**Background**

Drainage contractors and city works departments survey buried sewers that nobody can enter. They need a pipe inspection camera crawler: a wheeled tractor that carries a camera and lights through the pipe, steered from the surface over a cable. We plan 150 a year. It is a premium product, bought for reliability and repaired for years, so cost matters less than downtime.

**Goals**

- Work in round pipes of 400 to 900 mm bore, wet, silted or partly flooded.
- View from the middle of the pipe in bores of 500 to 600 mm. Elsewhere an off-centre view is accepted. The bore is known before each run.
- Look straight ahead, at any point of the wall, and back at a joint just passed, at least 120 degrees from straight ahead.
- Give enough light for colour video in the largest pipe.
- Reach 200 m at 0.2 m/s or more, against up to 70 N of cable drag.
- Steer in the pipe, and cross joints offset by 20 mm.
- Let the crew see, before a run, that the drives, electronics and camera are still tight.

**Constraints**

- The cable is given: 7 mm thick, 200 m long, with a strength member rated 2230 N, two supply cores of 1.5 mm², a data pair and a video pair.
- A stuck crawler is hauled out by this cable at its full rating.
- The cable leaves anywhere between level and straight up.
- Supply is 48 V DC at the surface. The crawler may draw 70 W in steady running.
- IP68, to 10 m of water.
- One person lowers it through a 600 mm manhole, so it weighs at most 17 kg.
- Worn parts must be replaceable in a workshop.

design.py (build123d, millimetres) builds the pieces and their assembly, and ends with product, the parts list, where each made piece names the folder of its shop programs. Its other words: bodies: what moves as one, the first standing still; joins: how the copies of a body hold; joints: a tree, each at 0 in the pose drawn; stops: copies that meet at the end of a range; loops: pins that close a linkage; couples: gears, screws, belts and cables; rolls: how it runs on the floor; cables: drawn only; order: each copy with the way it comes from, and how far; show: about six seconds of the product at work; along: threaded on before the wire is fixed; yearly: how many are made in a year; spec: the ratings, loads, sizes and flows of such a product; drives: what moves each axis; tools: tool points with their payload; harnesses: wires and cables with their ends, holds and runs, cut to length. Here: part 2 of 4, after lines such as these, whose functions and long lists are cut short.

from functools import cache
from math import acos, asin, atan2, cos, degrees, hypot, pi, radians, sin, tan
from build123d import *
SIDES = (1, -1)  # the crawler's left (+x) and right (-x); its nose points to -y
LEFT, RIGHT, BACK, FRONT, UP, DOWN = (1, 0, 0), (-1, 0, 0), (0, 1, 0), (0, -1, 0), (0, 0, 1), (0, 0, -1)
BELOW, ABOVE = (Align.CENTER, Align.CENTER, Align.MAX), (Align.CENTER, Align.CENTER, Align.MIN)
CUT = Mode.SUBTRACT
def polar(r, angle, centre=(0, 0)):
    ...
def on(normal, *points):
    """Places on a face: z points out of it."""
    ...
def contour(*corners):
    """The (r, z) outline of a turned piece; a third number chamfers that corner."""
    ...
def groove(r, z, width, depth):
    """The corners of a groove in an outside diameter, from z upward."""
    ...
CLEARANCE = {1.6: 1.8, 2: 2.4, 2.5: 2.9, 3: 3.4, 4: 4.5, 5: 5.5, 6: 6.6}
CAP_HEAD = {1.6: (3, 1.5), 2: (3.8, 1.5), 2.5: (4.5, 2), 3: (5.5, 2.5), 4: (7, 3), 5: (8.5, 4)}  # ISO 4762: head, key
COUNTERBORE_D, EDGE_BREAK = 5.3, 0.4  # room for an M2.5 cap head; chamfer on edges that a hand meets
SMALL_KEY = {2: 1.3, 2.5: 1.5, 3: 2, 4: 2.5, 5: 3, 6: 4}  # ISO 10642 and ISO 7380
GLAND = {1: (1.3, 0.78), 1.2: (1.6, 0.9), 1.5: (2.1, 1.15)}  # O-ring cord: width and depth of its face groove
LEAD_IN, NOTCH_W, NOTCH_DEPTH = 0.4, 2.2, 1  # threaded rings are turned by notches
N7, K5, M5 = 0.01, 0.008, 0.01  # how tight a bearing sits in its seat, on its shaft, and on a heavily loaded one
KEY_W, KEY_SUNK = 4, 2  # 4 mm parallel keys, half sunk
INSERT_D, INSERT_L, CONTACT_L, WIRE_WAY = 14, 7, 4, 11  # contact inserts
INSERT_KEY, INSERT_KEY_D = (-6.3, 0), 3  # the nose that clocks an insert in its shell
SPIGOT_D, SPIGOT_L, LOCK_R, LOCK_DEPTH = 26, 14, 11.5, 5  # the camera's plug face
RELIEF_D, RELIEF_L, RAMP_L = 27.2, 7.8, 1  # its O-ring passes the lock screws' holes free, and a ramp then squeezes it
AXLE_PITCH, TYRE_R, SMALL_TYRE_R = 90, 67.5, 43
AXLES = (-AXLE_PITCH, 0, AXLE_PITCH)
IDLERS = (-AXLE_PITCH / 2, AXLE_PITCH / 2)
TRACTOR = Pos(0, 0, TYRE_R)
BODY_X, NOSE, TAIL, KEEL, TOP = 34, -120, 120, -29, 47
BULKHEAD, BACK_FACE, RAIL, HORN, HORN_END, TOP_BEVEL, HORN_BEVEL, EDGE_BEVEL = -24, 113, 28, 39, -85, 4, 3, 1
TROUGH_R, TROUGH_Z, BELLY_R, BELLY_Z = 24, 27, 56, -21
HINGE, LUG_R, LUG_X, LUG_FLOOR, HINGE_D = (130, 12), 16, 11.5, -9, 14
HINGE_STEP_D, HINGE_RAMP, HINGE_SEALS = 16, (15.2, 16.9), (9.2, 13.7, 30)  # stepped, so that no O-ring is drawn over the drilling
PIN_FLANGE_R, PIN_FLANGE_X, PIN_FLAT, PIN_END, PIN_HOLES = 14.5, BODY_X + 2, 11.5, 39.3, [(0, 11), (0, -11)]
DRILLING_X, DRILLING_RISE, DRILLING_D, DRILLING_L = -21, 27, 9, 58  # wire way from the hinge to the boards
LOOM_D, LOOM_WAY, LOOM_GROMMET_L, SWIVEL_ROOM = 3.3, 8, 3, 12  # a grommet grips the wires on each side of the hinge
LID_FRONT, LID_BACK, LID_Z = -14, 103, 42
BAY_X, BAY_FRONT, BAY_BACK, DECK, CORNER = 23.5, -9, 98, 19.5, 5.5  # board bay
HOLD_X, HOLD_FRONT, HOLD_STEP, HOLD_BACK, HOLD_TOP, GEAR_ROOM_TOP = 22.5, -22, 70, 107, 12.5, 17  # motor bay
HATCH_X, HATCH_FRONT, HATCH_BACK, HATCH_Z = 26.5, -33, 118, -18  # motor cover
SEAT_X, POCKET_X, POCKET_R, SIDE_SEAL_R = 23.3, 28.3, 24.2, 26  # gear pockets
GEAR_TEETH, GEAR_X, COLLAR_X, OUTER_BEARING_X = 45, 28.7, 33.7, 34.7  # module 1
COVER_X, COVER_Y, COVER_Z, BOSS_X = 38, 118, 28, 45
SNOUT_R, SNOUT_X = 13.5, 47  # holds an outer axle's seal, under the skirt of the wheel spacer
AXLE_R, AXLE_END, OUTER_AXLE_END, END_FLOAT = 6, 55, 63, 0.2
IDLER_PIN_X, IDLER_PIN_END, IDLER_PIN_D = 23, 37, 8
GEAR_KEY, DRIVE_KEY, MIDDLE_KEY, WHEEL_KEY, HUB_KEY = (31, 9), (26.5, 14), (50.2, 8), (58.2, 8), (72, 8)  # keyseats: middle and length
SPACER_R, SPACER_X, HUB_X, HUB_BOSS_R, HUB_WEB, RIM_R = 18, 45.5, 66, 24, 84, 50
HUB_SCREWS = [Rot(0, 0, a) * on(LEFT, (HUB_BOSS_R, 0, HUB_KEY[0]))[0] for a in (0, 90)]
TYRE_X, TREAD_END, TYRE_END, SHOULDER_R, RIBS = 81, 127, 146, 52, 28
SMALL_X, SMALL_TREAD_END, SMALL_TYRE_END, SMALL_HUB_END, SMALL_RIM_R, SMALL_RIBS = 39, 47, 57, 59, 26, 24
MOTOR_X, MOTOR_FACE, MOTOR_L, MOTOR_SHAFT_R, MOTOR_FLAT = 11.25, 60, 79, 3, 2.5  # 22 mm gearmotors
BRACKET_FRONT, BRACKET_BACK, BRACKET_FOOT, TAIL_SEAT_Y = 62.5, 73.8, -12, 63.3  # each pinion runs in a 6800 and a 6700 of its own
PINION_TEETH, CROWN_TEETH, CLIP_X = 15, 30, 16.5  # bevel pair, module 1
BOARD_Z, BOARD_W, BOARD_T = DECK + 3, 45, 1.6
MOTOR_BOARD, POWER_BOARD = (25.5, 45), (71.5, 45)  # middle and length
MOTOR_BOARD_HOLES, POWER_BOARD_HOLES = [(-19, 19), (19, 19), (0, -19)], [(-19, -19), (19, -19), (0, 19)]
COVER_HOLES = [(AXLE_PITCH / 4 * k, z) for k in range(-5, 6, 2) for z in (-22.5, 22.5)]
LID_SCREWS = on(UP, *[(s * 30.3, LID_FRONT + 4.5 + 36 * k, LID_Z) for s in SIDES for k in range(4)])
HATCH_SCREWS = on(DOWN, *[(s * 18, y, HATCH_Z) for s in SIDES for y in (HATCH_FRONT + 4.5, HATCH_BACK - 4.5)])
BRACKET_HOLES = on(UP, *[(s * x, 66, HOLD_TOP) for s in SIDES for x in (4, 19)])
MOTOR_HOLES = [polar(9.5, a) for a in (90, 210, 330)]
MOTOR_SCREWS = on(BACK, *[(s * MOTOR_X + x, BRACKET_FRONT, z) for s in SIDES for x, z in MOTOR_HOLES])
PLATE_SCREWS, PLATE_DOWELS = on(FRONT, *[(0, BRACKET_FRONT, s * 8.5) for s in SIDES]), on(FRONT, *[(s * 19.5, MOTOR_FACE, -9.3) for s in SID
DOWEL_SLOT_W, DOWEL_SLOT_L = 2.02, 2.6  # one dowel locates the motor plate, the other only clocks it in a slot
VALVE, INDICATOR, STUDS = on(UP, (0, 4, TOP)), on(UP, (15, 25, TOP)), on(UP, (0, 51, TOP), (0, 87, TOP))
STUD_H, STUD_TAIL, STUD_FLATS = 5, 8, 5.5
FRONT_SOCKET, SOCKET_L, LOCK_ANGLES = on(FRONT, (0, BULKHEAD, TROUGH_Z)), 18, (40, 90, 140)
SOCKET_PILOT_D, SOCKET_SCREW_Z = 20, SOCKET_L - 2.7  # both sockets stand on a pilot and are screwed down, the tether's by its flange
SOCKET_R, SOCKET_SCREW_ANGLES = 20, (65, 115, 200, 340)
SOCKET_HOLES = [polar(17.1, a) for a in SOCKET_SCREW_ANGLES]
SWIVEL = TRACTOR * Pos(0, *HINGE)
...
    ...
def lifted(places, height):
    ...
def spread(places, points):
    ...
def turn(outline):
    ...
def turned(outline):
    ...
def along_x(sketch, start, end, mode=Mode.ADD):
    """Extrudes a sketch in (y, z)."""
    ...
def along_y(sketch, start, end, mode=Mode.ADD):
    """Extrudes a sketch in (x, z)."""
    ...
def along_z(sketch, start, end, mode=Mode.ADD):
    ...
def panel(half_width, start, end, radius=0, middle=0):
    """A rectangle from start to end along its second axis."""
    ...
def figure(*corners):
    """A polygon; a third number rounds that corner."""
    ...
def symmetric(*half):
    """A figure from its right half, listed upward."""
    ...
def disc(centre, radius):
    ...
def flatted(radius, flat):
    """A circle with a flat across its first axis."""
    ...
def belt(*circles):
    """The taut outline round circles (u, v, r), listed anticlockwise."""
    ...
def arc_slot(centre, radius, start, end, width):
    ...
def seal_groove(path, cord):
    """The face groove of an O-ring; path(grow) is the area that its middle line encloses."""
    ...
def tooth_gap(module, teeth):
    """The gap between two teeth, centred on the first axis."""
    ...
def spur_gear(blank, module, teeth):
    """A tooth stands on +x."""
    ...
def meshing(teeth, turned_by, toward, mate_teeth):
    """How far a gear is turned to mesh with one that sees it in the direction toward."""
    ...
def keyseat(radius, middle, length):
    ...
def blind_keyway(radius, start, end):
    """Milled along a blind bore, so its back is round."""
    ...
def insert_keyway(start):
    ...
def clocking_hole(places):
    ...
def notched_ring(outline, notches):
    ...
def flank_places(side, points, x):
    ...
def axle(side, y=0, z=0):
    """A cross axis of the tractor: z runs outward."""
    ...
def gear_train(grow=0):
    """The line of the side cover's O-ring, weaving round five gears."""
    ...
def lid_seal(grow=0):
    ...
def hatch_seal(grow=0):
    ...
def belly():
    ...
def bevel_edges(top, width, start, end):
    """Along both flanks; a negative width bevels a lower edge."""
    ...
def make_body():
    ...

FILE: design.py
def make_gear_cover():
    """z runs outward along the axles."""
    with BuildPart() as cover:
        with BuildSketch(Plane.XY.offset(BODY_X)) as plate:
            Rectangle(2 * COVER_Y, 2 * COVER_Z)
            chamfer(plate.vertices(), 5)
        extrude(amount=COVER_X - BODY_X)
        chamfer(cover.faces().sort_by(Axis.Z)[-1].edges(), 0.6)
        with Locations((-AXLE_PITCH, 0, COVER_X), (AXLE_PITCH, 0, COVER_X)):
            Cone(27, 27 - (BOSS_X - COVER_X), BOSS_X - COVER_X, align=ABOVE)
            Cylinder(SNOUT_R, SNOUT_X - COVER_X, align=ABOVE)
        along_z(disc((0, 0), 17), COVER_X, BOSS_X)
        for axles, d, width, end in ((AXLES[::2], 28, 8, SNOUT_X), (AXLES[1:2], 24, 6, BOSS_X)):  # 6001 and 6901
            seat(on(DOWN, *[(y, 0, BODY_X) for y in axles]), d - N7, OUTER_BEARING_X + width - BODY_X)
            seat(on(UP, *[(y, 0, end) for y in axles]), 22, 6)
        seat(on(DOWN, *[(y, 0, BODY_X) for y in IDLERS]), IDLER_PIN_D, IDLER_PIN_END + 0.15 - BODY_X)
        along_z(seal_groove(gear_train, 1.2), BODY_X, BODY_X + GLAND[1.2][1], CUT)
        countersink(on(UP, *[(*p, COVER_X) for p in COVER_HOLES]), 3, COVER_X - BODY_X)
    return cover.part


def make_motor_cover():
    with BuildPart() as cover:
        along_z(panel(HATCH_X - 0.15, HATCH_FRONT + 0.15, HATCH_BACK - 0.15, CORNER), KEEL, HATCH_Z)
        belly()
        along_z(panel(7, HOLD_FRONT + 1.5, HOLD_BACK - 1.5, CORNER), HATCH_Z, HATCH_Z + 5.5)  # rib: the gas fill bows the cover by 0.13 only
        along_z(seal_groove(hatch_seal, 1.5), HATCH_Z - GLAND[1.5][1], HATCH_Z, CUT)
        bore(HATCH_SCREWS, CLEARANCE[3], 0, above=3)
        bore(lifted(HATCH_SCREWS, 2.5), 6, 0, above=8)
    return cover.part


def make_lid():
    with BuildPart() as lid:
        along_z(panel(BODY_X, LID_FRONT + 0.15, LID_BACK - 0.15), LID_Z, TOP)
        bevel_edges(TOP, TOP_BEVEL, LID_FRONT, LID_BACK)
        along_z(seal_groove(lid_seal, 1.5), LID_Z, LID_Z + GLAND[1.5][1], CUT)
        bore(LID_SCREWS, CLEARANCE[3], 0, above=3)
        bore(lifted(LID_SCREWS, 2.2), 6, 0, above=3)
        bore(VALVE + STUDS, 8, TOP - LID_Z)
        bore(STUDS, 11, GLAND[1.5][1])
        bore(INDICATOR, 10, TOP - LID_Z)
    return lid.part


def make_valve_cap():
    with BuildPart() as cap:
        turn(VALVE_CAP)
        for s in SIDES:
            along_z(panel(3, -13, 13, middle=s * 10), 6, 13, CUT)
    return cap.part


def make_lid_stud():
    """Tightened from below by the flats on its tail"""
    with BuildPart() as stud:
        turn(STUD)
        for s in SIDES:
            along_z(panel(1, -4, 4, middle=s * (STUD_FLATS / 2 + 1)), -STUD_TAIL, -5, CUT)
    return stud.part


def make_motor_bracket():
    """Fits between the walls of the motor bay."""
    with BuildPart() as bracket:
        length = BRACKET_BACK - BRACKET_FRONT
        along_y(panel(HOLD_X - 0.06, BRACKET_FOOT, HOLD_TOP), BRACKET_FRONT, BRACKET_BACK)
        heads = on(BACK, *[(s * MOTOR_X, BRACKET_BACK, 0) for s in SIDES])
        seat(heads, 19 - N7, 5)
        seat(lifted(heads, -5), 15 - N7, BRACKET_BACK - 5 - TAIL_SEAT_Y)
        bore(heads, 13.5, length)
        bore(PLATE_DOWELS, 2, BRACKET_BACK - MOTOR_FACE)
        tap(PLATE_SCREWS, 3, 6.5)
        tap(BRACKET_HOLES, 3, 6)
    return bracket.part


def make_motor_plate():
    with BuildPart() as plate:
        thickness = BRACKET_FRONT - MOTOR_FACE
        along_y(panel(HOLD_X - 0.2, BRACKET_FOOT, HOLD_TOP - 0.2), MOTOR_FACE, BRACKET_FRONT)
        seat(on(FRONT, *[(s * MOTOR_X, MOTOR_FACE, 0) for s in SIDES]), 13, thickness)
        countersink(MOTOR_SCREWS, 2, thickness)
        bore(PLATE_DOWELS[:1], 2, thickness)
        with BuildSketch(PLATE_DOWELS[1]):
            SlotOverall(DOWEL_SLOT_L, DOWEL_SLOT_W)
        extrude(amount=-thickness, mode=CUT)
        bore(PLATE_SCREWS, CLEARANCE[3], 0, above=thickness)
    return plate.part


def keyed_axle(outline, *keys):
    with BuildPart() as shaft:
        turn(outline)
        for middle, length in keys:
            keyseat(AXLE_R, middle, length)
    return shaft.part


def make_front_axle():
    return keyed_axle(FRONT_AXLE, GEAR_KEY, WHEEL_KEY)


def make_stub_axle():
    return keyed_axle(STUB_AXLE, GEAR_KEY, MIDDLE_KEY)


def make_drive_axle():
    return keyed_axle(DRIVE_AXLE, DRIVE_KEY, WHEEL_KEY)


def make_axle_gear():
    with BuildPart() as gear:
        add(spur_gear(AXLE_GEAR, 1, GEAR_TEETH))
        along_x(panel(KEY_W / 2, POCKET_X, COLLAR_X), 0, AXLE_R + KEY_W - KEY_SUNK + 0.1, CUT)
    return gear.part


def make_idler_gear():
    return spur_gear(IDLER, 1, GEAR_TEETH)


def make_idler_pin():
    return turned(IDLER_PIN)


def make_wheel_spacer():
    with BuildPart() as spacer:
        turn(SPACER)
        blind_keyway(AXLE_R, SPACER_X, OUTER_AXLE_END)
        keyseat(10, *HUB_KEY)
    return spacer.part


def make_wheel_hub():
    with BuildPart() as hub:
        turn(HUB)
        blind_keyway(10, HUB_X, HUB_X + 11)
        bore(HUB_SCREWS, 5, HUB_BOSS_R - 9)
    return hub.part


def make_middle_hub():
    with BuildPart() as hub:
        turn(SMALL_HUB)
        blind_keyway(AXLE_R, SPACER_X, AXLE_END)
    return hub.part


def tyre(rim, crown, ribs, floor, slope):
    """crown lists (r, z, groove depth) across the tread; the grooves follow it over the shoulder."""
    with BuildPart() as cutter:
        for r, z, depth in crown:
            with BuildSketch(Plane.XY.offset(z)):
                Polygon((r - depth, -floor / 2), (r + 1, -floor / 2 - slope), (r + 1, floor / 2 + slope), (r - depth, floor / 2), align=None)
        loft(ruled=True)
    with BuildPart() as rubber:
        turn([(rim, crown[0][1]), *[c[:2] for c in crown], (rim, crown[-1][1])])
        with PolarLocations(0, ribs, 180 / ribs):
            add(cutter.part, mode=CUT)
    return rubber.part


def make_wide_tyre():
    return tyre(RIM_R, [(TYRE_R, TYRE_X, 4.5), (TYRE_R, TREAD_END, 4.5), (SHOULDER_R, TYRE_END, 0.8)], RIBS, 4.5, 1.6)


def make_middle_tyre():
    return tyre(SMALL_RIM_R, [(SMALL_TYRE_R, SMALL_X, 3.5), (SMALL_TYRE_R, SMALL_TREAD_END, 3.5), (33, SMALL_TYRE_END, 2)], SMALL_RIBS, 3, 1.2)


SOCKET_LOCKS = [Rot(0, 0, a) * on(LEFT, (LOCK_R, 0, SOCKET_L - LOCK_DEPTH))[0] for a in LOCK_ANGLES]


def make_camera_socket():
    with BuildPart() as socket:
        turn(CAMERA_SOCKET)
        bore(SOCKET_LOCKS, 5, 0, above=9)
        bore(on(UP, *[(*p, SOCKET_L) for p in SOCKET_HOLES]), CLEARANCE[2.5], SOCKET_L)
        for hole, a in zip(SOCKET_HOLES, SOCKET_SCREW_ANGLES):  # the heads' seats run out through the rim, which leaves no thin skin
            along_z(belt((*hole, COUNTERBORE_D / 2), (*polar(SOCKET_R, a), COUNTERBORE_D / 2)), SOCKET_SCREW_Z, SOCKET_L, CUT)
        bore(on(UP, (*SOCKET_PIN, SOCKET_L)), 3, SOCKET_L)
        insert_keyway(SOCKET_L - SPIGOT_L - INSERT_L)
    return socket.part


def make_swivel():
    with BuildPart() as swivel:
        heel = BACK_FACE - HINGE[0]
        along_x(belt((0, 0, TONGUE_R), (heel + 2, -4, 2), (heel + 2, -9, 2), (-9, 2 - TONGUE_R, 2)), 0.2 - LUG_X, LUG_X - 0.2)
        along_y(panel(LUG_X - 0.2, -TONGUE_R, TONGUE_R), 0, BLOCK_FRONT)
        along_y(panel(BLOCK_W / 2, -BLOCK_H / 2, BLOCK_H / 2, 8), BLOCK_FRONT, BLOCK_BACK)
        chamfer(swivel.faces().sort_by(Axis.Y)[-1].edges(), BLOCK_BEVEL)
        for s in SIDES:
            edge = s * BLOCK_W / 2
            along_z(figure((edge, BLOCK_FRONT), (edge, BLOCK_FRONT + BLOCK_CORNER), (edge - s * BLOCK_CORNER, BLOCK_FRONT)), -BLOCK_H / 2, BLOCK_H / 2, CUT)
            seat(flank_places(s, [(0, 0)], LUG_X - 0.2), HINGE_D, LUG_X)
        bore(TETHER_FACE, 24, GLAND[1.5][1])
        bore(TETHER_FACE, SOCKET_PILOT_D, SWIVEL_ROOM)
        bore(TETHER_FACE, LOOM_WAY, BLOCK_BACK)
        tap(spread(TETHER_FACE, TETHER_HOLES), 3, 8)
    return swivel.part


PIN_WINDOW = [Rot(0, 0, DRILLING_RISE) * p for p in on(LEFT, (HINGE_STEP_D / 2, 0, -DRILLING_X))]


def make_hinge_pin():
    """A sliding fit: two screws hold and clock it, and it is drawn by the thread in its end. The flat clears the gear cover."""
    with BuildPart() as pin:
        turn(HINGE_PIN)
        bore(PIN_WINDOW, LOOM_WAY, HINGE_STEP_D / 2, above=1)
        along_x(panel(PIN_FLANGE_R, BODY_X, PIN_FLANGE_X), PIN_FLAT, PIN_FLANGE_R + 1, CUT)
        countersink(on(UP, *[(*p, PIN_FLANGE_X) for p in PIN_HOLES]), 2.5, PIN_FLANGE_X - BODY_X)
    return pin.part


def make_tether_socket():
    with BuildPart() as socket:
        turn(TETHER_SOCKET)
        height = BLOCK_H / 2 - BLOCK_BEVEL
        along_z(panel(BLOCK_W / 2 - BLOCK_BEVEL, -height, height, 8 - BLOCK_BEVEL), -SOCKET_RIM, SOCKET_RIM, Mode.INTERSECT)
        flange = socket.faces().filter_by_position(Axis.Z, TETHER_FLANGE_T - EDGE_BREAK, TETHER_FLANGE_T + EDGE_BREAK).sort_by(SortBy.AREA)[-1]
        chamfer(flange.outer_wire().edges(), EDGE_BREAK)
        along_z(flatted(9, TETHER_FLAT), MATING_Z, TETHER_FLAT_END, CUT)
        insert_keyway(MATING_Z - INSERT_L)
        bore(on(UP, *[(*p, TETHER_FLANGE_T) for p in TETHER_HOLES]), CLEARANCE[3], TETHER_FLANGE_T)
    return socket.part


def make_tether_plug():
    with BuildPart() as plug:
        turn(TETHER_PLUG)
        along_x(panel(9, MATING_Z, TETHER_FLAT_END + 0.2), TETHER_FLAT - 0.06, 9, CUT)
        insert_keyway(MATING_Z)
        bore(FILL_HOLES, FILL_D, 5)
    return plug.part


def make_plug_sleeve():
    return turned(PLUG_SLEEVE)


# ---- Elevator
def side_plate(side):
    """Carries two links; the clamp bolt runs in the slot of its quadrant."""
    with BuildPart() as plate:
        with BuildSketch(mode=Mode.PRIVATE) as outline:
            knee, crest = (REAR_PIVOT[0] - QUADRANT_R, REAR_PIVOT[1]), polar(QUADRANT_R, 78, REAR_PIVOT)
            locks = BULKHEAD - SOCKET_L + LOCK_DEPTH
            with BuildLine():
                Polyline(knee, (-97, knee[1]), (NOSE, NOSE_BAR_Z[1]), (NOSE, HORN),
                         (locks - 11, HORN), (locks - 5, TOP + 12), (locks + 5, TOP + 12), (locks + 9, TOP + 2),  # lets a key reach the plug's lock screws
                         (BRIDGE_Y + 12, TOP + 2), (BRIDGE_Y + 12, BAR_Z + BAR_T + 2), crest)
                RadiusArc(crest, knee, -QUADRANT_R)
            make_face()
            for corner in (knee, crest, (locks - 5, TOP + 12), (locks + 5, TOP + 12)):
                fillet(outline.vertices().sort_by_distance((*corner, 0))[0], 6)
            add(arc_slot(REAR_PIVOT, CLAMP_R, 90.2 + LEAN_RANGE[0], 89.8 + LEAN_RANGE[1], 6.4), mode=CUT)
            add(belt((-38, 84, 6), (28, 84, 6), (6, 108, 6), (-18, 105, 6)), mode=CUT)  # lightening window
        along_x(outline.sketch, side * PLATE_X, side * BODY_X)
        pivots = flank_places(side, [FRONT_PIVOT, REAR_PIVOT], BODY_X)
        bore(pivots, 8, 2)
        bore(pivots, 5, BODY_X - PLATE_X)
        countersink(flank_places(side, BAR_HOLES, BODY_X), 4, BODY_X - PLATE_X)
    return plate.part


def make_left_side_plate():
    return side_plate(1)


def make_right_side_plate():
    return side_plate(-1)


def tap_bar_ends(holes):
    for s in SIDES:
        tap(flank_places(s, holes, PLATE_X), 4, 9.5)


def make_nose_bar():
    with BuildPart() as bar:
        along_z(panel(PLATE_X, *NOSE_BAR), *NOSE_BAR_Z)
        chamfer(bar.edges().filter_by(Axis.X).group_by(Axis.Z)[-1], 1.5)
        bore(on(UP, (0, SHOE_Y, NOSE_BAR_Z[1])), CLEARANCE[6], NOSE_BAR_Z[1] - NOSE_BAR_Z[0])
        tap_bar_ends(BAR_HOLES[:2])
    return bar.part


def make_clamp_shoe():
    """Drawn up under the horns of the trough; its screw takes 3 N m."""
    with BuildPart() as shoe:
        along_y(disc((0, TROUGH_Z), TROUGH_R), NOSE + 1, HORN_END - 1)
        along_y(panel(TROUGH_R + 1, *SHOE_Z), NOSE, HORN_END, Mode.INTERSECT)
        bore(on(UP, (0, SHOE_Y, SHOE_Z[1])), 6, SHOE_Z[1] - SHOE_Z[0])
    return shoe.part


def make_cross_bar():
    with BuildPart() as bar:
        back = CROSS_BAR_Y + BAR_T / 2
        along_z(panel(PLATE_X, back - BAR_T, back), BAR_Z, CROSS_BAR_TOP)
        # two ears, between which the valve cap comes out
        along_z(symmetric((PLATE_X, back), (PLATE_X - 1, back + 3), (PLATE_X - 1, 6, 3), (14, 6, 3), (14, back + 0.5, 10)), BAR_Z + BAR_T, CROSS_BAR_TOP)
        bore(STEADY_SCREWS, 4, BAR_T)
        bore(STEADY_SCREWS, 8, 1.5)
        mouth(on(UP, (0, SCOOP_Y, CROSS_BAR_TOP)), 2 * (SCOOP_R - SCOOP_DEPTH - LEAD_IN), SCOOP_DEPTH + LEAD_IN)
        tap_bar_ends(BAR_HOLES[2:4])
    return bar.part


def make_stud_bridge():
    with BuildPart() as bridge:
        along_z(symmetric((PLATE_X, BRIDGE_Y - 11), (PLATE_X, BRIDGE_Y + 11), (9, BRIDGE_Y + 11, 6), (9, STUDS[1].position.Y + 9, 6)), BAR_Z, BAR_Z + BAR_T)
        bore(lifted(STUDS, STUD_H + BAR_T), CLEARANCE[4], BAR_T)
        bore(lifted(STUDS, STUD_H + BAR_T), 8, 3)
        tap_bar_ends(BAR_HOLES[4:])
    return bridge.part


def link(clamped):
    with BuildPart() as bar:
        along_z(belt((0, 0, LINK_W / 2), (LINK_L, 0, LINK_W / 2)), 0, LINK_T)
        eyes = on(UP, (0, 0, LINK_T), (LINK_L, 0, LINK_T))
        bore(eyes, 10, LINK_T)
        bore(eyes, 13.5, 1)
        if clamped:
            bore(on(UP, (CLAMP_R, 0, LINK_T)), 6.1, LINK_T)
    return bar.part


def make_front_link():
    return link(False)


def make_rear_link():
    return link(True)


def make_pivot_sleeve():
    return turned(PIVOT_SLEEVE)


def make_clamp_tube():
    return turned(CLAMP_TUBE)


def make_clamp_nut():
    with BuildPart() as nut:
        turn(CLAMP_NUT)
        bore(NUT_LOCK, 3, CLAMP_NUT_R)
    return nut.part


def gland_seat(places):
    bore(places, GLAND_D, GLAND_NOSE, above=3)
    bore(places, GROMMET_D, GLAND_DEPTH)


def make_gland_screw():
    return notched_ring(GLAND_SCREW, 2)


def make_elevator_plug():
    with BuildPart() as plug:
        turn(BASE_PLUG_SHELL)
        gland_seat(PLUG_EXIT)
        bore(PLUG_EXIT, 7, 19)
        insert_keyway(-SPIGOT_L)
        tap(INSERT_SCREWS, 2, 5.7)
        mouth(INSERT_SCREWS, 2, 1.24)
        clocking_hole(on(DOWN, (*SOCKET_PIN, 0)))
    return plug.part

def make_carrier():
    with BuildPart() as carrier:
        along_y(symmetric((14, CARRIER_KEEL, 3), (14, -31, 8.5), (BODY_X, -31, 3), (BODY_X, CARRIER_TOP - 7), (BODY_X - 7, CARRIER_TOP)), 0, CARRIER_L)
        along_z(panel(BODY_X, 20, 64), -14, CARRIER_TOP, CUT)
        along_z(panel(BODY_X, 0, MAST_T), MAST_FOOT, CARRIER_TOP, CUT)
        axis = on(FRONT, (0, 0, 0))
        bore(axis, BARREL_D, BARREL_SEAT)
        seat(lifted(axis, -BARREL_SEAT), RELIEF_D, RELIEF_L)
        ramp(lifted(axis, -BARREL_SEAT - RELIEF_L), RELIEF_D, SPIGOT_D, RAMP_L)
        bore(axis, SPIGOT_D, BARREL_SEAT + SPIGOT_L)
        bore(axis, INSERT_D, BARREL_SEAT + SPIGOT_L + INSERT_L)
        bore(axis, WIRE_WAY, CARRIER_L)
        bore(spread(axis, [INSERT_KEY]), INSERT_KEY_D, CARRIER_L)
        bore(on(FRONT, (CLOCK_PIN[0], BARREL_SEAT, -CLOCK_PIN[1])), 3, CARRIER_L - BARREL_SEAT)  # ends outside the back cover's O-ring
        bore(CARRIER_LOCKS, 5, CARRIER_TOP - LOCK_R)
        bore(CARRIER_LOCKS, 5.5, 0, above=BODY_X - CARRIER_TOP)
        for s in SIDES:
            bore(flank_places(s, CARRIER_PIVOTS, BODY_X), 8, 2)
            tap(flank_places(s, CARRIER_PIVOTS, BODY_X - 2), 5, 8)
        tap(lifted(MAST_SCREWS[:2], -MAST_T), 4, 8.5)
        # the lead's entry, and the duct from it to the back cover
        bore(CARRIER_ENTRY, GLAND_FACE_D, 0, above=10)
        gland_seat(CARRIER_ENTRY)
        bore(CARRIER_ENTRY, 7, 21)
        bore(on(BACK, (0, CARRIER_L, DUCT_Z)), 10, CARRIER_L - 8)
        tap(BACK_SCREWS, 3, 7)
    return carrier.part


def back_seal(grow=0):
    return belt((0, DUCT_Z, 9.5 + grow), (0, BACK_GLAND_Z, 9.5 + grow))


def make_carrier_cover():
    with BuildPart() as cover:
        along_y(belt((0, DUCT_Z, 13), (17, -20, 5), (17, 14, 5), (0, BACK_GLAND_Z, 13), (-17, 14, 5), (-17, -20, 5)), CARRIER_L, CARRIER_L + BACK_COVER_T)
        chamfer(cover.faces().sort_by(Axis.Y)[-1].edges(), 1)
        along_y(back_seal(-2.5), CARRIER_L, CARRIER_L + BACK_COVER_T - 5, CUT)
        along_y(seal_groove(back_seal, 1.5), CARRIER_L, CARRIER_L + GLAND[1.5][1], CUT)
        bore(BACK_SCREWS, CLEARANCE[3], 0, above=BACK_COVER_T)
        bore(lifted(BACK_SCREWS, BACK_COVER_T), 6, 5.5)
        bore(on(BACK, (0, CARRIER_L + BACK_COVER_T, BACK_GLAND_Z)), 8, 5)
    return cover.part


# ---- Lamp
def oval(radius):
    with BuildSketch() as shape:
        with BuildLine(mode=Mode.PRIVATE) as path:
            ThreePointArc(*LENSES)
        SlotArc(path.wire(), 2 * radius)
    return shape.sketch


def lamp_seal(grow=0):
    return oval(13.9 + grow)


def lamp_cap_seal(grow=0):
    return panel(20.5 + grow, LAMP_CAP_Z - 12.7 - grow, LAMP_CAP_Z + 12.3 + grow, 5 + grow)


def make_lamp_bracket():
    with BuildPart() as bracket:
        along_y(symmetric((MAST_W / 2, MAST_FOOT), (MAST_W / 2, MAST_TOP, 7)), 0, MAST_T)
        along_y(disc((0, 0), BARREL_D / 2 + 0.5), 0, MAST_T, CUT)
        countersink(MAST_SCREWS[:2], 4, MAST_T)
        bore(MAST_SCREWS[2:], CLEARANCE[4], MAST_T)
    return bracket.part


def make_lamp_foot():
    with BuildPart() as foot:
        face = MAST_T - LAMP_Y
        along_z(symmetric((27, face), (27, face + 14, 3), (12.5, face + 14, 6), (12.5, 50, 4)), LAMP_PAD - FOOT_H, LAMP_PAD)
        tap([Pos(0, face, -LAMP_Z) * p for p in MAST_SCREWS[2:]], 4, 8.5)
        bore(lifted(FOOT_SCREWS, FOOT_H), CLEARANCE[4], FOOT_H)
        bore(lifted(FOOT_SCREWS, FOOT_H), 8, 6)
    return foot.part


def make_lamp_bezel():
    with BuildPart() as bezel:
        along_y(oval(LAMP_R), 0, LAMP_SEAM)
        chamfer(bezel.faces().sort_by(Axis.Y)[0].edges(), 1)
        mouth(on(FRONT, *[(x, 0, z) for x, z in LENSES]), LAMP_OPENING, (LENS_D - LAMP_OPENING) / 2)
        lenses = on(BACK, *[(x, LAMP_SEAM, z) for x, z in LENSES])
        bore(lenses, LAMP_OPENING, LAMP_SEAM)
        bore(lenses, LAMP_OPENING + 2, LAMP_SEAM - LAMP_SEAT + GLAND[1][1])
        bore(lenses, LAMP_BORE, LAMP_SEAM - LAMP_SEAT)
        bore(lenses, LAMP_RING_D, LAMP_SEAM - LAMP_RING_Y + 2 * LAMP_RING_PITCH)
        tap(on(BACK, *[(x, LAMP_SEAM, z) for x, z in LAMP_TIES]), 2.5, 7)
    return bezel.part


def make_lamp_window():
    with BuildPart() as window:
        Cylinder(LAMP_WINDOW_D / 2, LAMP_WINDOW_T, align=ABOVE)
    return window.part


def make_lamp_ring():
    return notched_ring(LAMP_RING, 2)


def make_lamp_housing():
    with BuildPart() as housing:
        along_y(oval(LAMP_R), LAMP_SEAM, LAMP_BACK)
        along_y(panel(LENSES[2][0], LAMP_PAD, 0), LAMP_SEAM, LAMP_BACK)
        # cooling flutes over the top and round both ends
        arch = (LENSES[2][0] ** 2 + LENSES[1][1] ** 2) / (2 * LENSES[1][1])
        half_angle = degrees(asin(LENSES[2][0] / arch))
        flutes = [polar(arch + LAMP_R + 5, 90 - half_angle * share, (0, LENSES[1][1] - arch)) for share in (0.28, 0.84)]
        flutes += [polar(LAMP_R + 5, a, LENSES[2]) for a in (50, 15, -20)]
        for x, z in flutes:
            bore(on(BACK, (x, LAMP_BACK, z), (-x, LAMP_BACK, z)), 12, LAMP_BACK - LAMP_SEAM)
        along_y(oval(12.2), LAMP_SEAM, LAMP_BOARD_Y, CUT)
        along_y(seal_groove(lamp_seal, 1.2), LAMP_SEAM, LAMP_SEAM + GLAND[1.2][1], CUT)
        ties = on(BACK, *[(x, LAMP_BACK, z) for x, z in LAMP_TIES])
        bore(ties, CLEARANCE[2.5], LAMP_BACK - LAMP_BOARD_Y)
        along_y(lamp_cap_seal(-1.6), LAMP_BACK - 23, LAMP_BACK, CUT)
        bore(on(BACK, (LAMP_PLUG[0], LAMP_BACK, LAMP_PLUG[1])), 10, LAMP_BACK - LAMP_BOARD_Y)
        tap(on(FRONT, *[(x, LAMP_BOARD_Y, z) for x, z in LAMP_BOARD_HOLES]), 2, 5.5)
        tap(LAMP_CAP_SCREWS, 2.5, 7)
        tap(FOOT_SCREWS, 4, 8.5)
        bore(PURGE_SCREWS, 6.5, 0, above=2)
        bore(PURGE_SCREWS, 3, 5)
        bore(PURGE_SCREWS, 2.5, 7)
    return housing.part


def make_lamp_cap():
    with BuildPart() as cap:
        along_y(panel(28, LAMP_CAP_Z - 14.2, LAMP_CAP_Z + 14.2, 8), LAMP_BACK, LAMP_CAP_END)
        along_y(lamp_cap_seal(-1.8), LAMP_BACK, LAMP_CAP_END - 5, CUT)
        along_y(seal_groove(lamp_cap_seal, 1.2), LAMP_BACK, LAMP_BACK + GLAND[1.2][1], CUT)
        bore(LAMP_CAP_SCREWS, CLEARANCE[2.5], 0, above=20)
        bore(lifted(LAMP_CAP_SCREWS, 20), COUNTERBORE_D, 0, above=5)
        bore(on(BACK, (0, LAMP_CAP_END, LAMP_CAP_Z)), 8, 5)
    return cap.part


# ---- Camera
def cheek_outline():
    return belt((-5, 0, 22), (24, 12 - FORK_Z, 12), (FORK_BACK - 6, 1 - FORK_Z, 1), (FORK_BACK - 1, 6 - FORK_Z, 1),
                (FORK_BACK - 1, FORK_Z - 6, 1), (FORK_BACK - 6, FORK_Z - 1, 1), (24, FORK_Z - 12, 12))


def cheek_seal(grow=0):
    y, z = SWING_MOTOR
    return belt((0, 0, 19.2 + grow), (SWING_IDLER[0], -0.1, 21.2 + grow), (y, z, 9.4 + grow), (y, -z, 9.4 + grow), (SWING_IDLER[0], 0.1, 21.2 + grow))


def make_fork():
    with BuildPart() as fork:
        along_x(cheek_outline(), -FORK_X, FORK_X)
        revolve(symmetric((FORK_IN, 0), (FORK_IN, HEAD_SWEEP, THROAT_R)), Axis.X, mode=CUT)
        for s in SIDES:
            bore(flank_places(s, [(0, 0)], FORK_X), 15 - N7, 3)
            seat(flank_places(s, [(0, 0)], FORK_X - 3), 12, FORK_X - FORK_IN)
            tap(flank_places(s, CHEEK_HOLES[:4], FORK_X), 2.5, 5.5)
            bore(flank_places(s, CHEEK_HOLES[4:], FORK_X), 2.5, FORK_X - FORK_IN)
        # room and seat of the swing motor
        y, z = SWING_MOTOR
        along_x(belt((y, z, 7.5), (y, -z, 7.5)), -FORK_X, SWING_MOTOR_X, CUT)
        bore(flank_places(1, [SWING_MOTOR], FORK_X), 5, FORK_X - SWING_MOTOR_X)
        screws = flank_places(1, [(y + u, z + v) for u, v in SMALL_MOTOR_HOLES], FORK_X)
        bore(screws, CLEARANCE[1.6], FORK_X - SWING_MOTOR_X)
        bore(screws, 3.3, 1.8)
        bore(flank_places(1, [SWING_IDLER], FORK_X), 5, FORK_X - IDLER_STUD[0][1])
        bore(flank_places(1, [(-STOP_R, 0)], FORK_X), STOP_SEAT_D, FORK_X - FORK_IN)
        tap(WIRE_CLIP, 2, 4)
        # face for the roll shaft
        axis = on(BACK, (0, FORK_BACK, 0))
        bore(axis, 14, GLAND[1.5][1])
        bore(axis, 10, FORK_BACK - y)
        tap(on(BACK, *[(x, FORK_BACK, z) for x, z in FLANGE_HOLES]), 3, 5.8)
        bore(FORK_VALVE + FORK_INDICATOR, SPOT_FACE_D, 0, above=1)
        bore(FORK_VALVE + FORK_INDICATOR, 6, 7)
        bore(FORK_VALVE + FORK_INDICATOR, 5, 16)
        extrude(LABEL[0] * panel(7.5, -2.5, 2.5, 1.6), -LABEL_DEPTH, mode=CUT)
    return fork.part


def make_cheek():
    with BuildPart() as cheek:
        with BuildSketch():
            with BuildLine():
                Polyline((0, -CHEEK_R), (0, FORK_BACK), (CHEEK_R, FORK_BACK), (CHEEK_R, 0))
                RadiusArc((CHEEK_R, 0), (0, -CHEEK_R), CHEEK_R)
            make_face()
            mirror(about=Plane.YZ, mode=Mode.REPLACE)
        revolve(axis=Axis.Y)
        along_x(cheek_outline(), FORK_X, CHEEK_X, Mode.INTERSECT)
        along_z(figure((CHEEK_X, FORK_BACK - 5), (CHEEK_X, FORK_BACK), (CHEEK_X - 5, FORK_BACK)), -FORK_Z, FORK_Z, CUT)
        with Locations(*flank_places(1, [(0, 0)], CHEEK_X)):
            Cone(11.5, 10, 1.5, align=ABOVE)
        along_x(cheek_seal(-1.8), FORK_X, CHEEK_POCKET, CUT)
        along_x(disc((0, 0), 10.4), FORK_X, CHEEK_X - 0.7, CUT)
        along_x(seal_groove(cheek_seal, 1.2), FORK_X, FORK_X + GLAND[1.2][1], CUT)
        along_x(disc(SWING_IDLER, 17), GEAR_CAP_X, CHEEK_X, CUT)
        bore(flank_places(1, [SWING_IDLER], GEAR_CAP_X), 2.5, GEAR_CAP_X - CHEEK_POCKET)
        bore(flank_places(1, CHEEK_HOLES, CHEEK_SEAT), CLEARANCE[2.5], CHEEK_SEAT - FORK_X)
        bore(flank_places(1, CHEEK_HOLES, CHEEK_SEAT), 5, 0, above=7)
    return cheek.part


def make_gear_cap():
    with BuildPart() as cap:
        turn(GEAR_CAP)
        bore(GEAR_CAP_HOLES, GEAR_CAP_HOLE_D, 1)
    return cap.part


def head_flats():
    along_z(panel(HEAD_X, -HEAD_R - 1, HEAD_R + 1), HEAD_BACK, HEAD_FRONT, Mode.INTERSECT)


def flute_height(x):
    """Of the middle of a 6 mm flute that is 1.7 deep."""
    return ((HEAD_R + 1.3) ** 2 - x ** 2) ** 0.5


def make_lens_housing():
    with BuildPart() as housing:
        turn(LENS_HOUSING)
        head_flats()
        for s in SIDES:
            flutes = on(UP, *[(k * x, s * flute_height(x), HEAD_SEAM - 12) for x in FLUTES for k in SIDES])
            with BuildPart(mode=Mode.PRIVATE) as flute:
                with Locations((0, 0, 3)):
                    Cylinder(3, 60, align=BELOW)
                fillet(flute.edges().sort_by(Axis.Z)[-1], 2.99)
            with Locations(*flutes):
                add(flute.part, mode=CUT)
            along_y(panel(4.2, HEAD_BACK - 5, HEAD_SEAM - 11, 1.6), s * 23.7, s * HEAD_R, CUT)
            seat(on((s, 0, 0), (s * HEAD_X, 0, 0)), 10, 10)
        along_x(arc_slot((0, 0), STOP_R, 90.8 - SWING, 89.2 + SWING, STOP_D + 0.4), HEAD_X - 2, HEAD_X, CUT)
        bore(HEAD_TIES, CLEARANCE[2.5], 0, above=11)
        tap(on(UP, *[(*p, HEAD_SPIGOT) for p in RING_HOLES]), 2, 4.5)
    return housing.part


def light_pane(grow=0):
    """One of the six windows of the light ring, centred on the first axis."""
    with BuildSketch() as shape:
        Circle(26.6 + grow)
        Circle(18 - grow, mode=CUT)
        apex = (2.6 * (0.7 - grow), 0)
        Polygon(apex, polar(40, -21, apex), polar(40, 21, apex), align=None, mode=Mode.INTERSECT)
        fillet([v for v in shape.vertices() if abs(v.Y) > 1], 1.7 + grow)
    return shape.sketch


def window_seal(grow=0):
    return disc((0, 0), 13 + grow)


def make_bezel():
    with BuildPart() as bezel:
        turn(BEZEL)
        head_flats()
        for a in LIGHT_ANGLES:
            along_z(Rot(0, 0, a) * light_pane(), PANE_Z, HEAD_FRONT, CUT)
        along_z(seal_groove(window_seal, 1.5), WINDOW_Z - GLAND[1.5][1], WINDOW_Z, CUT)
        tap(HEAD_TIES, 2.5, 6)
    return bezel.part


def make_light_pane():
    with BuildPart() as pane:
        along_z(light_pane(-0.15), 0, PANE_T)
    return pane.part


def make_window_ring():
    return notched_ring(WINDOW_RING, 6)


def make_drive_trunnion():
    return turned(DRIVE_TRUNNION)


def make_wire_trunnion():
    return turned(WIRE_TRUNNION)


def make_idler_stud():
    return turned(IDLER_STUD)


def make_swing_gear():
    return spur_gear(SWING_GEAR, SMALL_MODULE, SWING_TEETH)


def make_swing_idler():
    return spur_gear(SWING_IDLER_GEAR, SMALL_MODULE, SWING_IDLER_TEETH)


def pinion(blank, teeth):
    with BuildPart() as gear:
        add(spur_gear(blank, SMALL_MODULE, teeth))
        along_z(flatted(SHAFT_R, SHAFT_FLAT), 0, 4, CUT)
    return gear.part


def make_swing_pinion():
    return pinion(SWING_PINION, SWING_PINION_TEETH)


def make_roll_gear():
    return spur_gear(ROLL_GEAR, SMALL_MODULE, ROLL_TEETH)


def make_roll_pinion():
    return pinion(ROLL_PINION, ROLL_PINION_TEETH)


def make_clutch_nut():
    with BuildPart() as nut:
        turn(CLUTCH_NUT)
        for s in SIDES:
            along_z(panel(1, -8, 8, middle=s * 7.5), 1, CLUTCH_NUT_L, CUT)
    return nut.part


def vents(radius):
    return [on((s, 0, 0), (s * radius, 0, VENT_Z))[0] for s in SIDES]


def make_bearing_spacer():
    with BuildPart() as spacer:
        turn(BEARING_SPACER)
        bore(vents(9), VENT_D, 2)
    return spacer.part


def make_tail_bush():
    return turned(TAIL_BUSH)


def make_roll_shaft():
    with BuildPart() as shaft:
        turn(ROLL_SHAFT)
        countersink(on(UP, *[(*p, FLANGE_END) for p in FLANGE_HOLES]), 3, FLANGE_END - FORK_BACK)
        bore(on(UP, (*HOME, FLANGE_END)), 3.1, 2)
        bore(vents(7), VENT_D, 5)
        along_z(flatted(ROTOR_R + ROTOR_FLOAT, ROTOR_FLAT + ROTOR_FLOAT), ROTOR_Z - 0.5, SLIP_RING_Z, CUT)
    return shaft.part


def make_roll_housing():
    with BuildPart() as housing:
        turn(ROLL_HOUSING)
        tap(on(UP, *[(*p, CHASSIS_FRONT) for p in CHASSIS_HOLES]), 2.5, 6)
        bore(on(UP, (*HOME, CHASSIS_FRONT)), 3.1, 12)
    return housing.part


def make_camera_chassis():
    with BuildPart() as chassis:
        along_z(disc((0, 0), 21.3), CHASSIS_FRONT, PLATE_BACK)
        along_z(disc((0, 0), ROLL_SEAT_R - 0.025), ROLL_BEARING_END + 0.1, CHASSIS_FRONT)  # centres the tail bush on the bearing's seat
        for s in SIDES:
            along_z(panel(3, -SHELF, 3, middle=s * 16), PLATE_BACK, CAP_FRONT)
        along_z(belt((0, 0, 12), (0, ROLL_MOTOR, 5.5)), ROLL_BEARING_END, PLATE_FRONT - 2, CUT)
        along_z(disc((0, 0), 9), CHASSIS_FRONT, PLATE_FRONT, CUT)
        bore(on(UP, (0, 0, PLATE_BACK)), 12.5, 5)
        bore(on(UP, (0, ROLL_MOTOR, PLATE_BACK)), 5, 5)
        screws = on(DOWN, *[(v, ROLL_MOTOR + u, CHASSIS_FRONT) for u, v in SMALL_MOTOR_HOLES])
        bore(screws, CLEARANCE[1.6], PLATE_BACK - CHASSIS_FRONT)
        bore(screws, 3.3, PLATE_BACK - CHASSIS_FRONT - 1.7)
        bore(on(UP, *[(*p, PLATE_BACK) for p in CHASSIS_HOLES]), CLEARANCE[2.5], PLATE_BACK - CHASSIS_FRONT)
        bore(on(UP, (*HOME, PLATE_BACK)), 5.5, PLATE_BACK - ROLL_BEARING_END)
        bore(on(UP, (*CHASSIS_VENT, PLATE_BACK)), 2.9, PLATE_BACK - CHASSIS_FRONT)
        bore(STATOR_SCREWS, 3, 0, above=14)
        tap(on(UP, *[(*p, CAP_FRONT) for p in CAP_HOLES]), 2.5, 8)
        tap(on(FRONT, *[(x, -SHELF, CAMERA_BOARD[0] + y) for x, y in CAMERA_BOARD_HOLES]), 2, 6)
    return chassis.part


def make_barrel_tube():
    with BuildPart() as tube:
        turn(BARREL_TUBE)
        countersink(TUBE_SCREWS, 2, 3)
    return tube.part


def make_end_cap():
    with BuildPart() as cap:
        turn(END_CAP)
        screws = on(UP, *[(*p, BARREL_END) for p in CAP_HOLES])
        bore(screws, CLEARANCE[2.5], BARREL_END - CAP_FRONT)
        bore(screws, COUNTERBORE_D, 2.7)
        bore(on(DOWN, *[(*p, CAP_FRONT) for p in CAP_HOLES]), 5.3, GLAND[1][1])
        clocking_hole(on(UP, (*CLOCK_PIN, BARREL_END)))
        insert_keyway(BARREL_END + SPIGOT_L - INSERT_L)
        tap(TUBE_SCREWS, 2, 5.8)
    return cap.part


# ---- Boards
def board(outline, thickness, holes, d):
    with BuildPart() as laminate:
        along_z(outline, 0, thickness)
        bore(on(UP, *[(*p, thickness) for p in holes]), d, thickness)
    return laminate.part


def make_power_board():
    return board(panel(BOARD_W / 2, -POWER_BOARD[1] / 2, POWER_BOARD[1] / 2, 2), BOARD_T, POWER_BOARD_HOLES, 2.7)


def make_motor_board():
    return board(panel(BOARD_W / 2, -MOTOR_BOARD[1] / 2, MOTOR_BOARD[1] / 2, 2), BOARD_T, MOTOR_BOARD_HOLES, 2.7)


def make_camera_board():
    return board(panel(CAMERA_BOARD[1] / 2, -CAMERA_BOARD[2] / 2, CAMERA_BOARD[2] / 2, 1), 1, CAMERA_BOARD_HOLES, 2.2)


def make_light_ring():
    with BuildPart() as ring:
        add(board(disc((0, 0), 21.7), 1, RING_HOLES, 2.2))
        bore(on(UP, (0, 0, 1)), 17, 1)
    return ring.part


def make_lamp_board():
    with BuildPart() as laminate:
        add(board(oval(11.9), BOARD_T, LAMP_BOARD_HOLES, 2.2))
        bore(on(UP, *[(*p, BOARD_T) for p in LAMP_TIES]), 3.2, BOARD_T)
    return laminate.part


# ---- Bought parts
def hexagon(across, start, end, mode=Mode.ADD):
    with BuildSketch() as shape:
        RegularPolygon(across / 2, 6, major_radius=False)
    along_z(shape.sketch, start, end, mode)


@cache
def screw(standard, d, length):
    """ISO 4762 cap, 10642 countersunk, 7380 button or 4026 set screw."""
    if standard == 4762:
        head, key = ((d / 2, 0), (CAP_HEAD[d][0] / 2, 0), (CAP_HEAD[d][0] / 2, d, d / 10), (0, d)), CAP_HEAD[d][1]
    elif standard == 10642:
        head, key = ((d / 2, -0.62 * d), (1.12 * d, 0), (0, 0)), SMALL_KEY[d]
    elif standard == 7380:
        head, key = ((d / 2, 0), (0.95 * d, 0), (0.95 * d, 0.08 * d), (0.86 * d, 0.22 * d), (0.4 * d, 0.55 * d), (0, 0.55 * d)), SMALL_KEY[d]
    else:
        head, key = ((d / 2, 0), (0, 0)), d / 2
    with BuildPart() as part:
        turn(contour((0, -length), (d / 2, -length, 0.12 * d), *head))
        hexagon(key, head[-1][1] - 0.45 * d, head[-1][1], CUT)
    return part.part


@cache
def ring(inside, outside, width, edge=0):
    corner = (edge,) if edge else ()
    return turned(contour((inside / 2, 0, *corner), (outside / 2, 0, *corner), (outside / 2, width, *corner), (inside / 2, width, *corner)))


@cache
def pin(d, length, edge=0):
    return turned(contour((0, 0), (d / 2, 0, edge or d / 10), (d / 2, length, edge or d / 10), (0, length)))


@cache
def o_ring(inside, cord):
    with BuildPart() as seal:
        Torus((inside + cord) / 2, cord / 2)
    return seal.part


@cache
def face_seal(path, cord):
    """An O-ring as it lies in its groove; the sealed face is z = 0."""
    line = path().face().outer_wire()
    with BuildPart() as seal:
        with BuildSketch(Plane(line @ 0, x_dir=UP, z_dir=line % 0)):
            with Locations((GLAND[cord][1] - cord / 2, 0)):
                Circle(cord / 2)
        sweep(path=line)
    return seal.part


@cache
def lip_seal(shaft, outside, width):
    r = shaft / 2
    return turned(contour((r + 2.2, 0), (outside / 2, 0, 0.3), (outside / 2, width), (r + 0.6, width), (r - 0.1, width - 0.5), (r + 0.7, width / 2),
                          (r - 0.2, 1), (r + 0.8, 0.4), (r + 1.6, width - 1.2), (r + 2.2, width - 1.2)))


@cache
def key(length, end_radius=KEY_W / 2):
    with BuildPart() as part:
        along_x(panel(KEY_W / 2 + 0.006, -length / 2, length / 2, end_radius), -KEY_SUNK, KEY_W - KEY_SUNK)
    return part.part


def make_circlip():
    with BuildPart() as clip:
        along_z(disc((0.3, 0), 7.3), 0, 1)
        along_z(panel(1.4, -3.2, 3.2, 1, middle=-7.2), 0, 1)
        along_z(disc((0, 0), AXLE_R - 0.25), 0, 1, CUT)
        along_z(panel(3, -0.6, 0.6, middle=-7), 0, 1, CUT)
    return clip.part


def bevel_gear(teeth, mate, bore_d, toe, back, hub_d, length):
    """Module 1, straight teeth; the cone's apex is the origin."""
    cone = atan2(teeth, mate)
    heel = lambda h, share=1: (share * (teeth / 2 + h * cos(cone)), share * (mate / 2 - h * sin(cone)))
    back_cone = Plane((0, 0, mate / 2 + teeth / 2 * tan(cone)), x_dir=(cos(cone), 0, -sin(cone)), z_dir=(sin(cone), 0, cos(cone)))
    with BuildPart() as gap:
        loft([Plane(back_cone.origin * share, back_cone.x_dir, back_cone.z_dir) * tooth_gap(share, teeth / cos(cone)) for share in (0.62, 1.05)], ruled=True)
    with BuildPart() as gear:
        turn([(bore_d / 2, toe), (heel(-1.6, 0.7)[0], toe), heel(1, 0.7), heel(1), heel(-1.6), (heel(-1.6)[0], back), (hub_d / 2, back), (hub_d / 2, length), (bore_d / 2, length)])
        with PolarLocations(0, teeth):
            add(gap.part, mode=CUT)
    return gear.part


def make_bevel_wheel():
    with BuildPart() as gear:
        add(bevel_gear(CROWN_TEETH, PINION_TEETH, 2 * AXLE_R, CLIP_X + 1.05 - MOTOR_X, 10.75, 22, POCKET_X - MOTOR_X))
        along_x(panel(KEY_W / 2, 0, POCKET_X), 0, AXLE_R + KEY_W - KEY_SUNK + 0.1, CUT)
    return gear.part


def make_bevel_pinion():
    """The flatted bore takes torque alone from the gearhead."""
    with BuildPart() as gear:
        add(bevel_gear(PINION_TEETH, CROWN_TEETH, 4, 11, AXLE_PITCH - BRACKET_BACK, 10 + M5, AXLE_PITCH - BRACKET_FRONT - 0.2))
        along_z(flatted(MOTOR_SHAFT_R + 0.03, MOTOR_FLAT + 0.02), 0, AXLE_PITCH - BRACKET_FRONT, CUT)
    return gear.part


def make_drive_motor():
    """The gearhead's face is z = 0."""
    with BuildPart() as motor:
        turn(contour((0, -MOTOR_L), (11, -MOTOR_L, 1), *groove(11, -33, 1, 0.5), (11, 0, 0.3), (6.48, 0), (6.48, 2), (MOTOR_SHAFT_R + 0.05, 2), (MOTOR_SHAFT_R + 0.05, -6), (0, -6)))
        bore(on(UP, *[(x, -z, 0) for x, z in MOTOR_HOLES]), 2, 5)
    return motor.part


def make_drive_motor_shaft():
    with BuildPart() as shaft:
        turn(contour((0, -6), (MOTOR_SHAFT_R, -6), (MOTOR_SHAFT_R, 16, 0.3), (0, 16)))
        along_x(panel(MOTOR_SHAFT_R, 2.3, 16), MOTOR_FLAT, MOTOR_SHAFT_R, CUT)
    return shaft.part


def make_camera_motor():
    with BuildPart() as motor:
        turn(contour((0, -SMALL_MOTOR_L), (6.5, -SMALL_MOTOR_L, 0.5), *groove(6.5, -15, 0.6, 0.3), (6.5, 0), (2.48, 0), (2.48, 1.5), (1.55, 1.5), (1.55, -4), (0, -4)))
        bore(on(UP, *[(*p, 0) for p in SMALL_MOTOR_HOLES]), 1.6, 3)
    return motor.part


def camera_motor_shaft(length):
    with BuildPart() as shaft:
        turn(contour((0, -4), (1.48, -4), (1.48, length, 0.3), (0, length)))
        along_x(panel(2, length - 4, length), SHAFT_FLAT - 0.02, 2, CUT)
    return shaft.part


def contact_insert(layout, male):
    """The mating face is z = 0; the wires leave at the back."""
    with BuildPart() as insert:
        turn(contour((0, -INSERT_L), (INSERT_D / 2 - 0.04, -INSERT_L, 0.4), (INSERT_D / 2 - 0.04, 0, INSERT_BEVEL), (0, 0)))
        along_z(disc(INSERT_KEY, INSERT_KEY_D / 2 - 0.04), -INSERT_L, 0)
        for x, y, d in layout:
            with Locations((x, y)):
                Cylinder(d / 2, CONTACT_L, align=ABOVE if male else BELOW, mode=Mode.ADD if male else CUT)
    return insert.part


def fitting(thread, depth, across, nut, top):
    """A screwed-in fitting: thread below z = 0, a hexagon, and the outline above it."""
    with BuildPart() as part:
        turn(contour((0, -depth), (thread / 2, -depth, 0.4), (thread / 2, 0), (0, 0)))
        hexagon(across, 0, nut)
        turn(contour((0, nut), *top, (0, top[-1][1])))
    return part.part


def make_cable_gland():
    with BuildPart() as gland:
        add(fitting(8, 5, 11, 3, [(4.5, 3), (4.5, 5), (5.5, 5), (5.5, 14, 2)]))
        bore(on(UP, (0, 0, 14)), 4.2, 19)
    return gland.part

def make_clamp_lever():
    """Quick-release cam, shut past its dead centre; z is its pivot."""
    with BuildPart() as lever:
        for (x, y), heading, thick, high in (((-2, -2), 222, 13, 13), ((-14, -15), 228, 11, 15), ((-26, -32), 244, 11, 17),
                                             ((-33, -52), 262, 9, 17), ((-33, -63), 278, 7, 14), ((-32, -68), 285, 4, 7)):
            with BuildSketch(Plane((x, y, 0), x_dir=UP, z_dir=(*polar(1, heading), 0))):
                Ellipse(high / 2, thick / 2)
        loft()
        with Locations((*polar(CAM_THROW, CAM_PAST), -7)):
            add(pin(2 * CAM_R, 14))
        Cylinder(4.05, 14, mode=CUT)
        # the ends of the bolt's slot are the lever's stops
        along_z(figure((0, -3), (12, -3), polar(18, CAM_OPEN / 2), polar(3, CAM_OPEN + 90, polar(12, CAM_OPEN)), polar(3, CAM_OPEN + 90)), -3.1, 3.1, CUT)
    return lever.part


BOLT_L = CAM_X + LINK_X + LINK_T + THRUST_T + 11


def make_clamp_bolt():
    with BuildPart() as bolt:
        Cylinder(4, 14)
        along_x(disc((0, 0), 3), 0, BOLT_L)
    return bolt.part


def make_camera_module():
    with BuildPart() as module:
        along_z(panel(10, -10, 10, 2), -32, -14)
        turn(contour((0, -14), (7, -14), (7, 20), (8, 20), (8, 34, 0.5), (6.5, 34), (6, 33), (4.5, 33), (4, 32), (0, 32.6)))
        along_z(belt(*[(*p, 3) for p in RING_HOLES]), HEAD_SPIGOT, LIGHT_RING_Z)
        bore(on(UP, *[(*p, LIGHT_RING_Z) for p in RING_HOLES]), 2.2, 2)
    return module.part


def make_lamp_optic():
    face = -LAMP_SEAT - LAMP_WINDOW_T
    return turned(contour((0, -23), (4, -23), (8.5, -16.5), (11, -LAMP_RING_Y), (LAMP_WINDOW_D / 2, -LAMP_RING_Y), (LAMP_WINDOW_D / 2, face), (3, face), (2.5, -11), (0, -11)))


def make_aramid_anchor():
    with BuildPart() as anchor:
        turn(ARAMID_ANCHOR)
        with Locations(*lifted(FILL_HOLES, -0.3)):
            Cylinder(FILL_D / 2, 4.5, align=BELOW)
    return anchor.part


def make_slip_ring_rotor():
    with BuildPart() as rotor:
        add(pin(2 * ROTOR_R, SLIP_RING_L))
        along_x(panel(ROTOR_R, 0, SLIP_RING_Z - ROTOR_Z), ROTOR_FLAT, ROTOR_R, CUT)
    return rotor.part


def make_wire_clip():
    with BuildPart() as clip:
        along_z(panel(2, -2.2, CLIP_EYE.position.Y), 0, 1)
        add(CLIP_EYE * Pos(0, 0, -2) * pin(3, 4))
        bore([CLIP_EYE], 1.95, 2, above=2)
        bore([Pos(0, 0, 1)], 2.2, 1)
    return clip.part


def make_rope_terminal():
    """The rope is laid round a solid thimble and swaged in a ferrule."""
    with BuildPart() as eye:
        along_z(belt((0, 0, 8), (20, 0, 2.5)), -TERMINAL_T / 2, TERMINAL_T / 2)
        add(Plane.YZ.offset(TERMINAL_L - 12) * pin(6.5, 12))
        Cylinder(4.5, TERMINAL_T, mode=CUT)
    return eye.part


def make_gap_pad():
    with BuildPart() as pad:
        Box(36, 12, BOARD_Z - DECK, align=ABOVE)
    return pad.part


def make_pivot_nut():
    with BuildPart() as nut:
        turn(contour((2.5, 0), (4.7, 0, 0.6), (4.7, 2.7, 0.6), (2.5, 2.7)))
        hexagon(8, 0, 2.7, Mode.INTERSECT)
    return nut.part


def make_rope_clamp():
    """Six screws draw its shells onto jacket and rope ends."""
    with BuildPart() as clamp:
        turn(contour((TETHER_D / 2, 0), (7.5, 0), (11.5, 9), (11.5, ROPE_CLAMP_L - 11), (5, ROPE_CLAMP_L), (TETHER_D / 2, ROPE_CLAMP_L)))
        heads = on(FRONT, *[(s * 6.5, -4, z) for s in SIDES for z in (14, 23, 32)])
        bore(heads, 6.5, 0, above=8)
        with Locations(*heads):
            add(screw(4762, 3, 8))
    return clamp.part


def make_bend_guard():
    return turned(contour((6, PLUG_END), (9, PLUG_END), (4.7, GUARD_END), (TETHER_D / 2, GUARD_END), (TETHER_D / 2, PLUG_END + 8), (6, PLUG_END + 8)))


# ---- Where the copies stand
OUTER_AXLES = [axle(s, y) for s in SIDES for y in AXLES[::2]]
FRONT_AXLES, MIDDLE_AXLES, DRIVE_AXLES = ([axle(s, y) for s in SIDES] for y in AXLES)
ALL_AXLES, IDLER_AXLES = [axle(s, y) for s in SIDES for y in AXLES], [axle(s, y) for s in SIDES for y in IDLERS]
MOTORS = [TRACTOR * Pos(s * MOTOR_X, MOTOR_FACE, 0) * Rot(-90, 0, 0) for s in SIDES]
MOTOR_SHAFTS = [m * Rot(0, 0, 90 + 90 * s) for m, s in zip(MOTORS, SIDES)]
PINIONS = [m * Pos(0, 0, AXLE_PITCH - MOTOR_FACE) * Rot(180, 0, 0) for m in MOTOR_SHAFTS]
HINGE_PINS = [axle(s, *HINGE) * Rot(0, 0, 90 + 90 * s) for s in SIDES]
TERMINALS = [p * Pos(0, 0, (PIN_FLANGE_X + PIN_END) / 2) * Rot(0, 0, 180) for p in HINGE_PINS]
SOCKET, TETHER = TRACTOR * FRONT_SOCKET[0], SWIVEL * TETHER_FACE[0]
FLIP = Rot(180, 0, 0)
TETHER_JOINT = TETHER * Pos(0, 0, MATING_Z)
CONTACTS = [BASE_PLUG * Pos(0, 0, -SPIGOT_L), BARREL * Pos(0, 0, BARREL_END + SPIGOT_L) * FLIP]
FRONT_LINKS, REAR_LINKS = ([axle(s, *pivot) * Rot(0, 0, 90 + s * LEAN) for s in SIDES] for pivot in (FRONT_PIVOT, REAR_PIVOT))
EYES = [p * Pos(r, 0, 0) for p in FRONT_LINKS + REAR_LINKS for r in (0, LINK_L)]
FRONT_FEET = EYES[0:4:2]
CLAMP_ENDS = [axle(s, *CLAMP) for s in SIDES]
CLAMP_STACK = [CLAMP_ENDS[0] * Pos(0, 0, LINK_X + LINK_T + THRUST_T + k * CLAMP_SPRING_H) for k in range(CLAMP_SPRINGS + 1)]
GROMMETS = [BASE_PLUG * PLUG_EXIT[0], CARRIER * CARRIER_ENTRY[0]]
LOOM_GROMMETS = [TETHER * Pos(0, 0, -SWIVEL_ROOM - LOOM_GROMMET_L), HINGE_PINS[1] * PIN_WINDOW[0] * Pos(0, 0, -1.2 - LOOM_GROMMET_L)]
GLANDS = [CARRIER * on(BACK, (0, CARRIER_L + BACK_COVER_T, BACK_GLAND_Z))[0], LAMP * on(BACK, (0, LAMP_CAP_END, LAMP_CAP_Z))[0]]
LAMP_FACE = LAMP * Rot(90, 0, 0)
LAMP_LENSES = spread([LAMP_FACE], LENSES)
BACKWARD = Rot(90, 180, 0)  # keeps a sketch's second axis up while its z points back
CHEEKS = [CAMERA, CAMERA * Rot(0, 180, 0)]
TRUNNIONS = [c * Plane.YZ.location for c in CHEEKS]
SWING_DRIVE, ROLL_DRIVE = TRUNNIONS[0] * Pos(*SWING_MOTOR, SWING_MOTOR_X), BARREL * Pos(0, ROLL_MOTOR, PLATE_BACK) * Rot(180, 0, 90)
IDLER_TURN = meshing(SWING_TEETH, 0, 0, SWING_IDLER_TEETH)
SWING_PINION_PLACE = TRUNNIONS[0] * Pos(*SWING_MOTOR) * Rot(0, 0, meshing(SWING_IDLER_TEETH, IDLER_TURN, SWING_PINION_ANGLE, SWING_PINION_TEETH))
ROLL_PINION_PLACE = BARREL * Pos(0, ROLL_MOTOR) * Rot(0, 0, meshing(ROLL_TEETH, 0, 90, ROLL_PINION_TEETH))


def at(places, piece, z=0, frame=Pos()):
    return [frame * p * Pos(0, 0, z) * piece for p in places]


if __name__ == "__main__":
    assembly = Compound(children=[
        TRACTOR * make_body(),  # Body-1
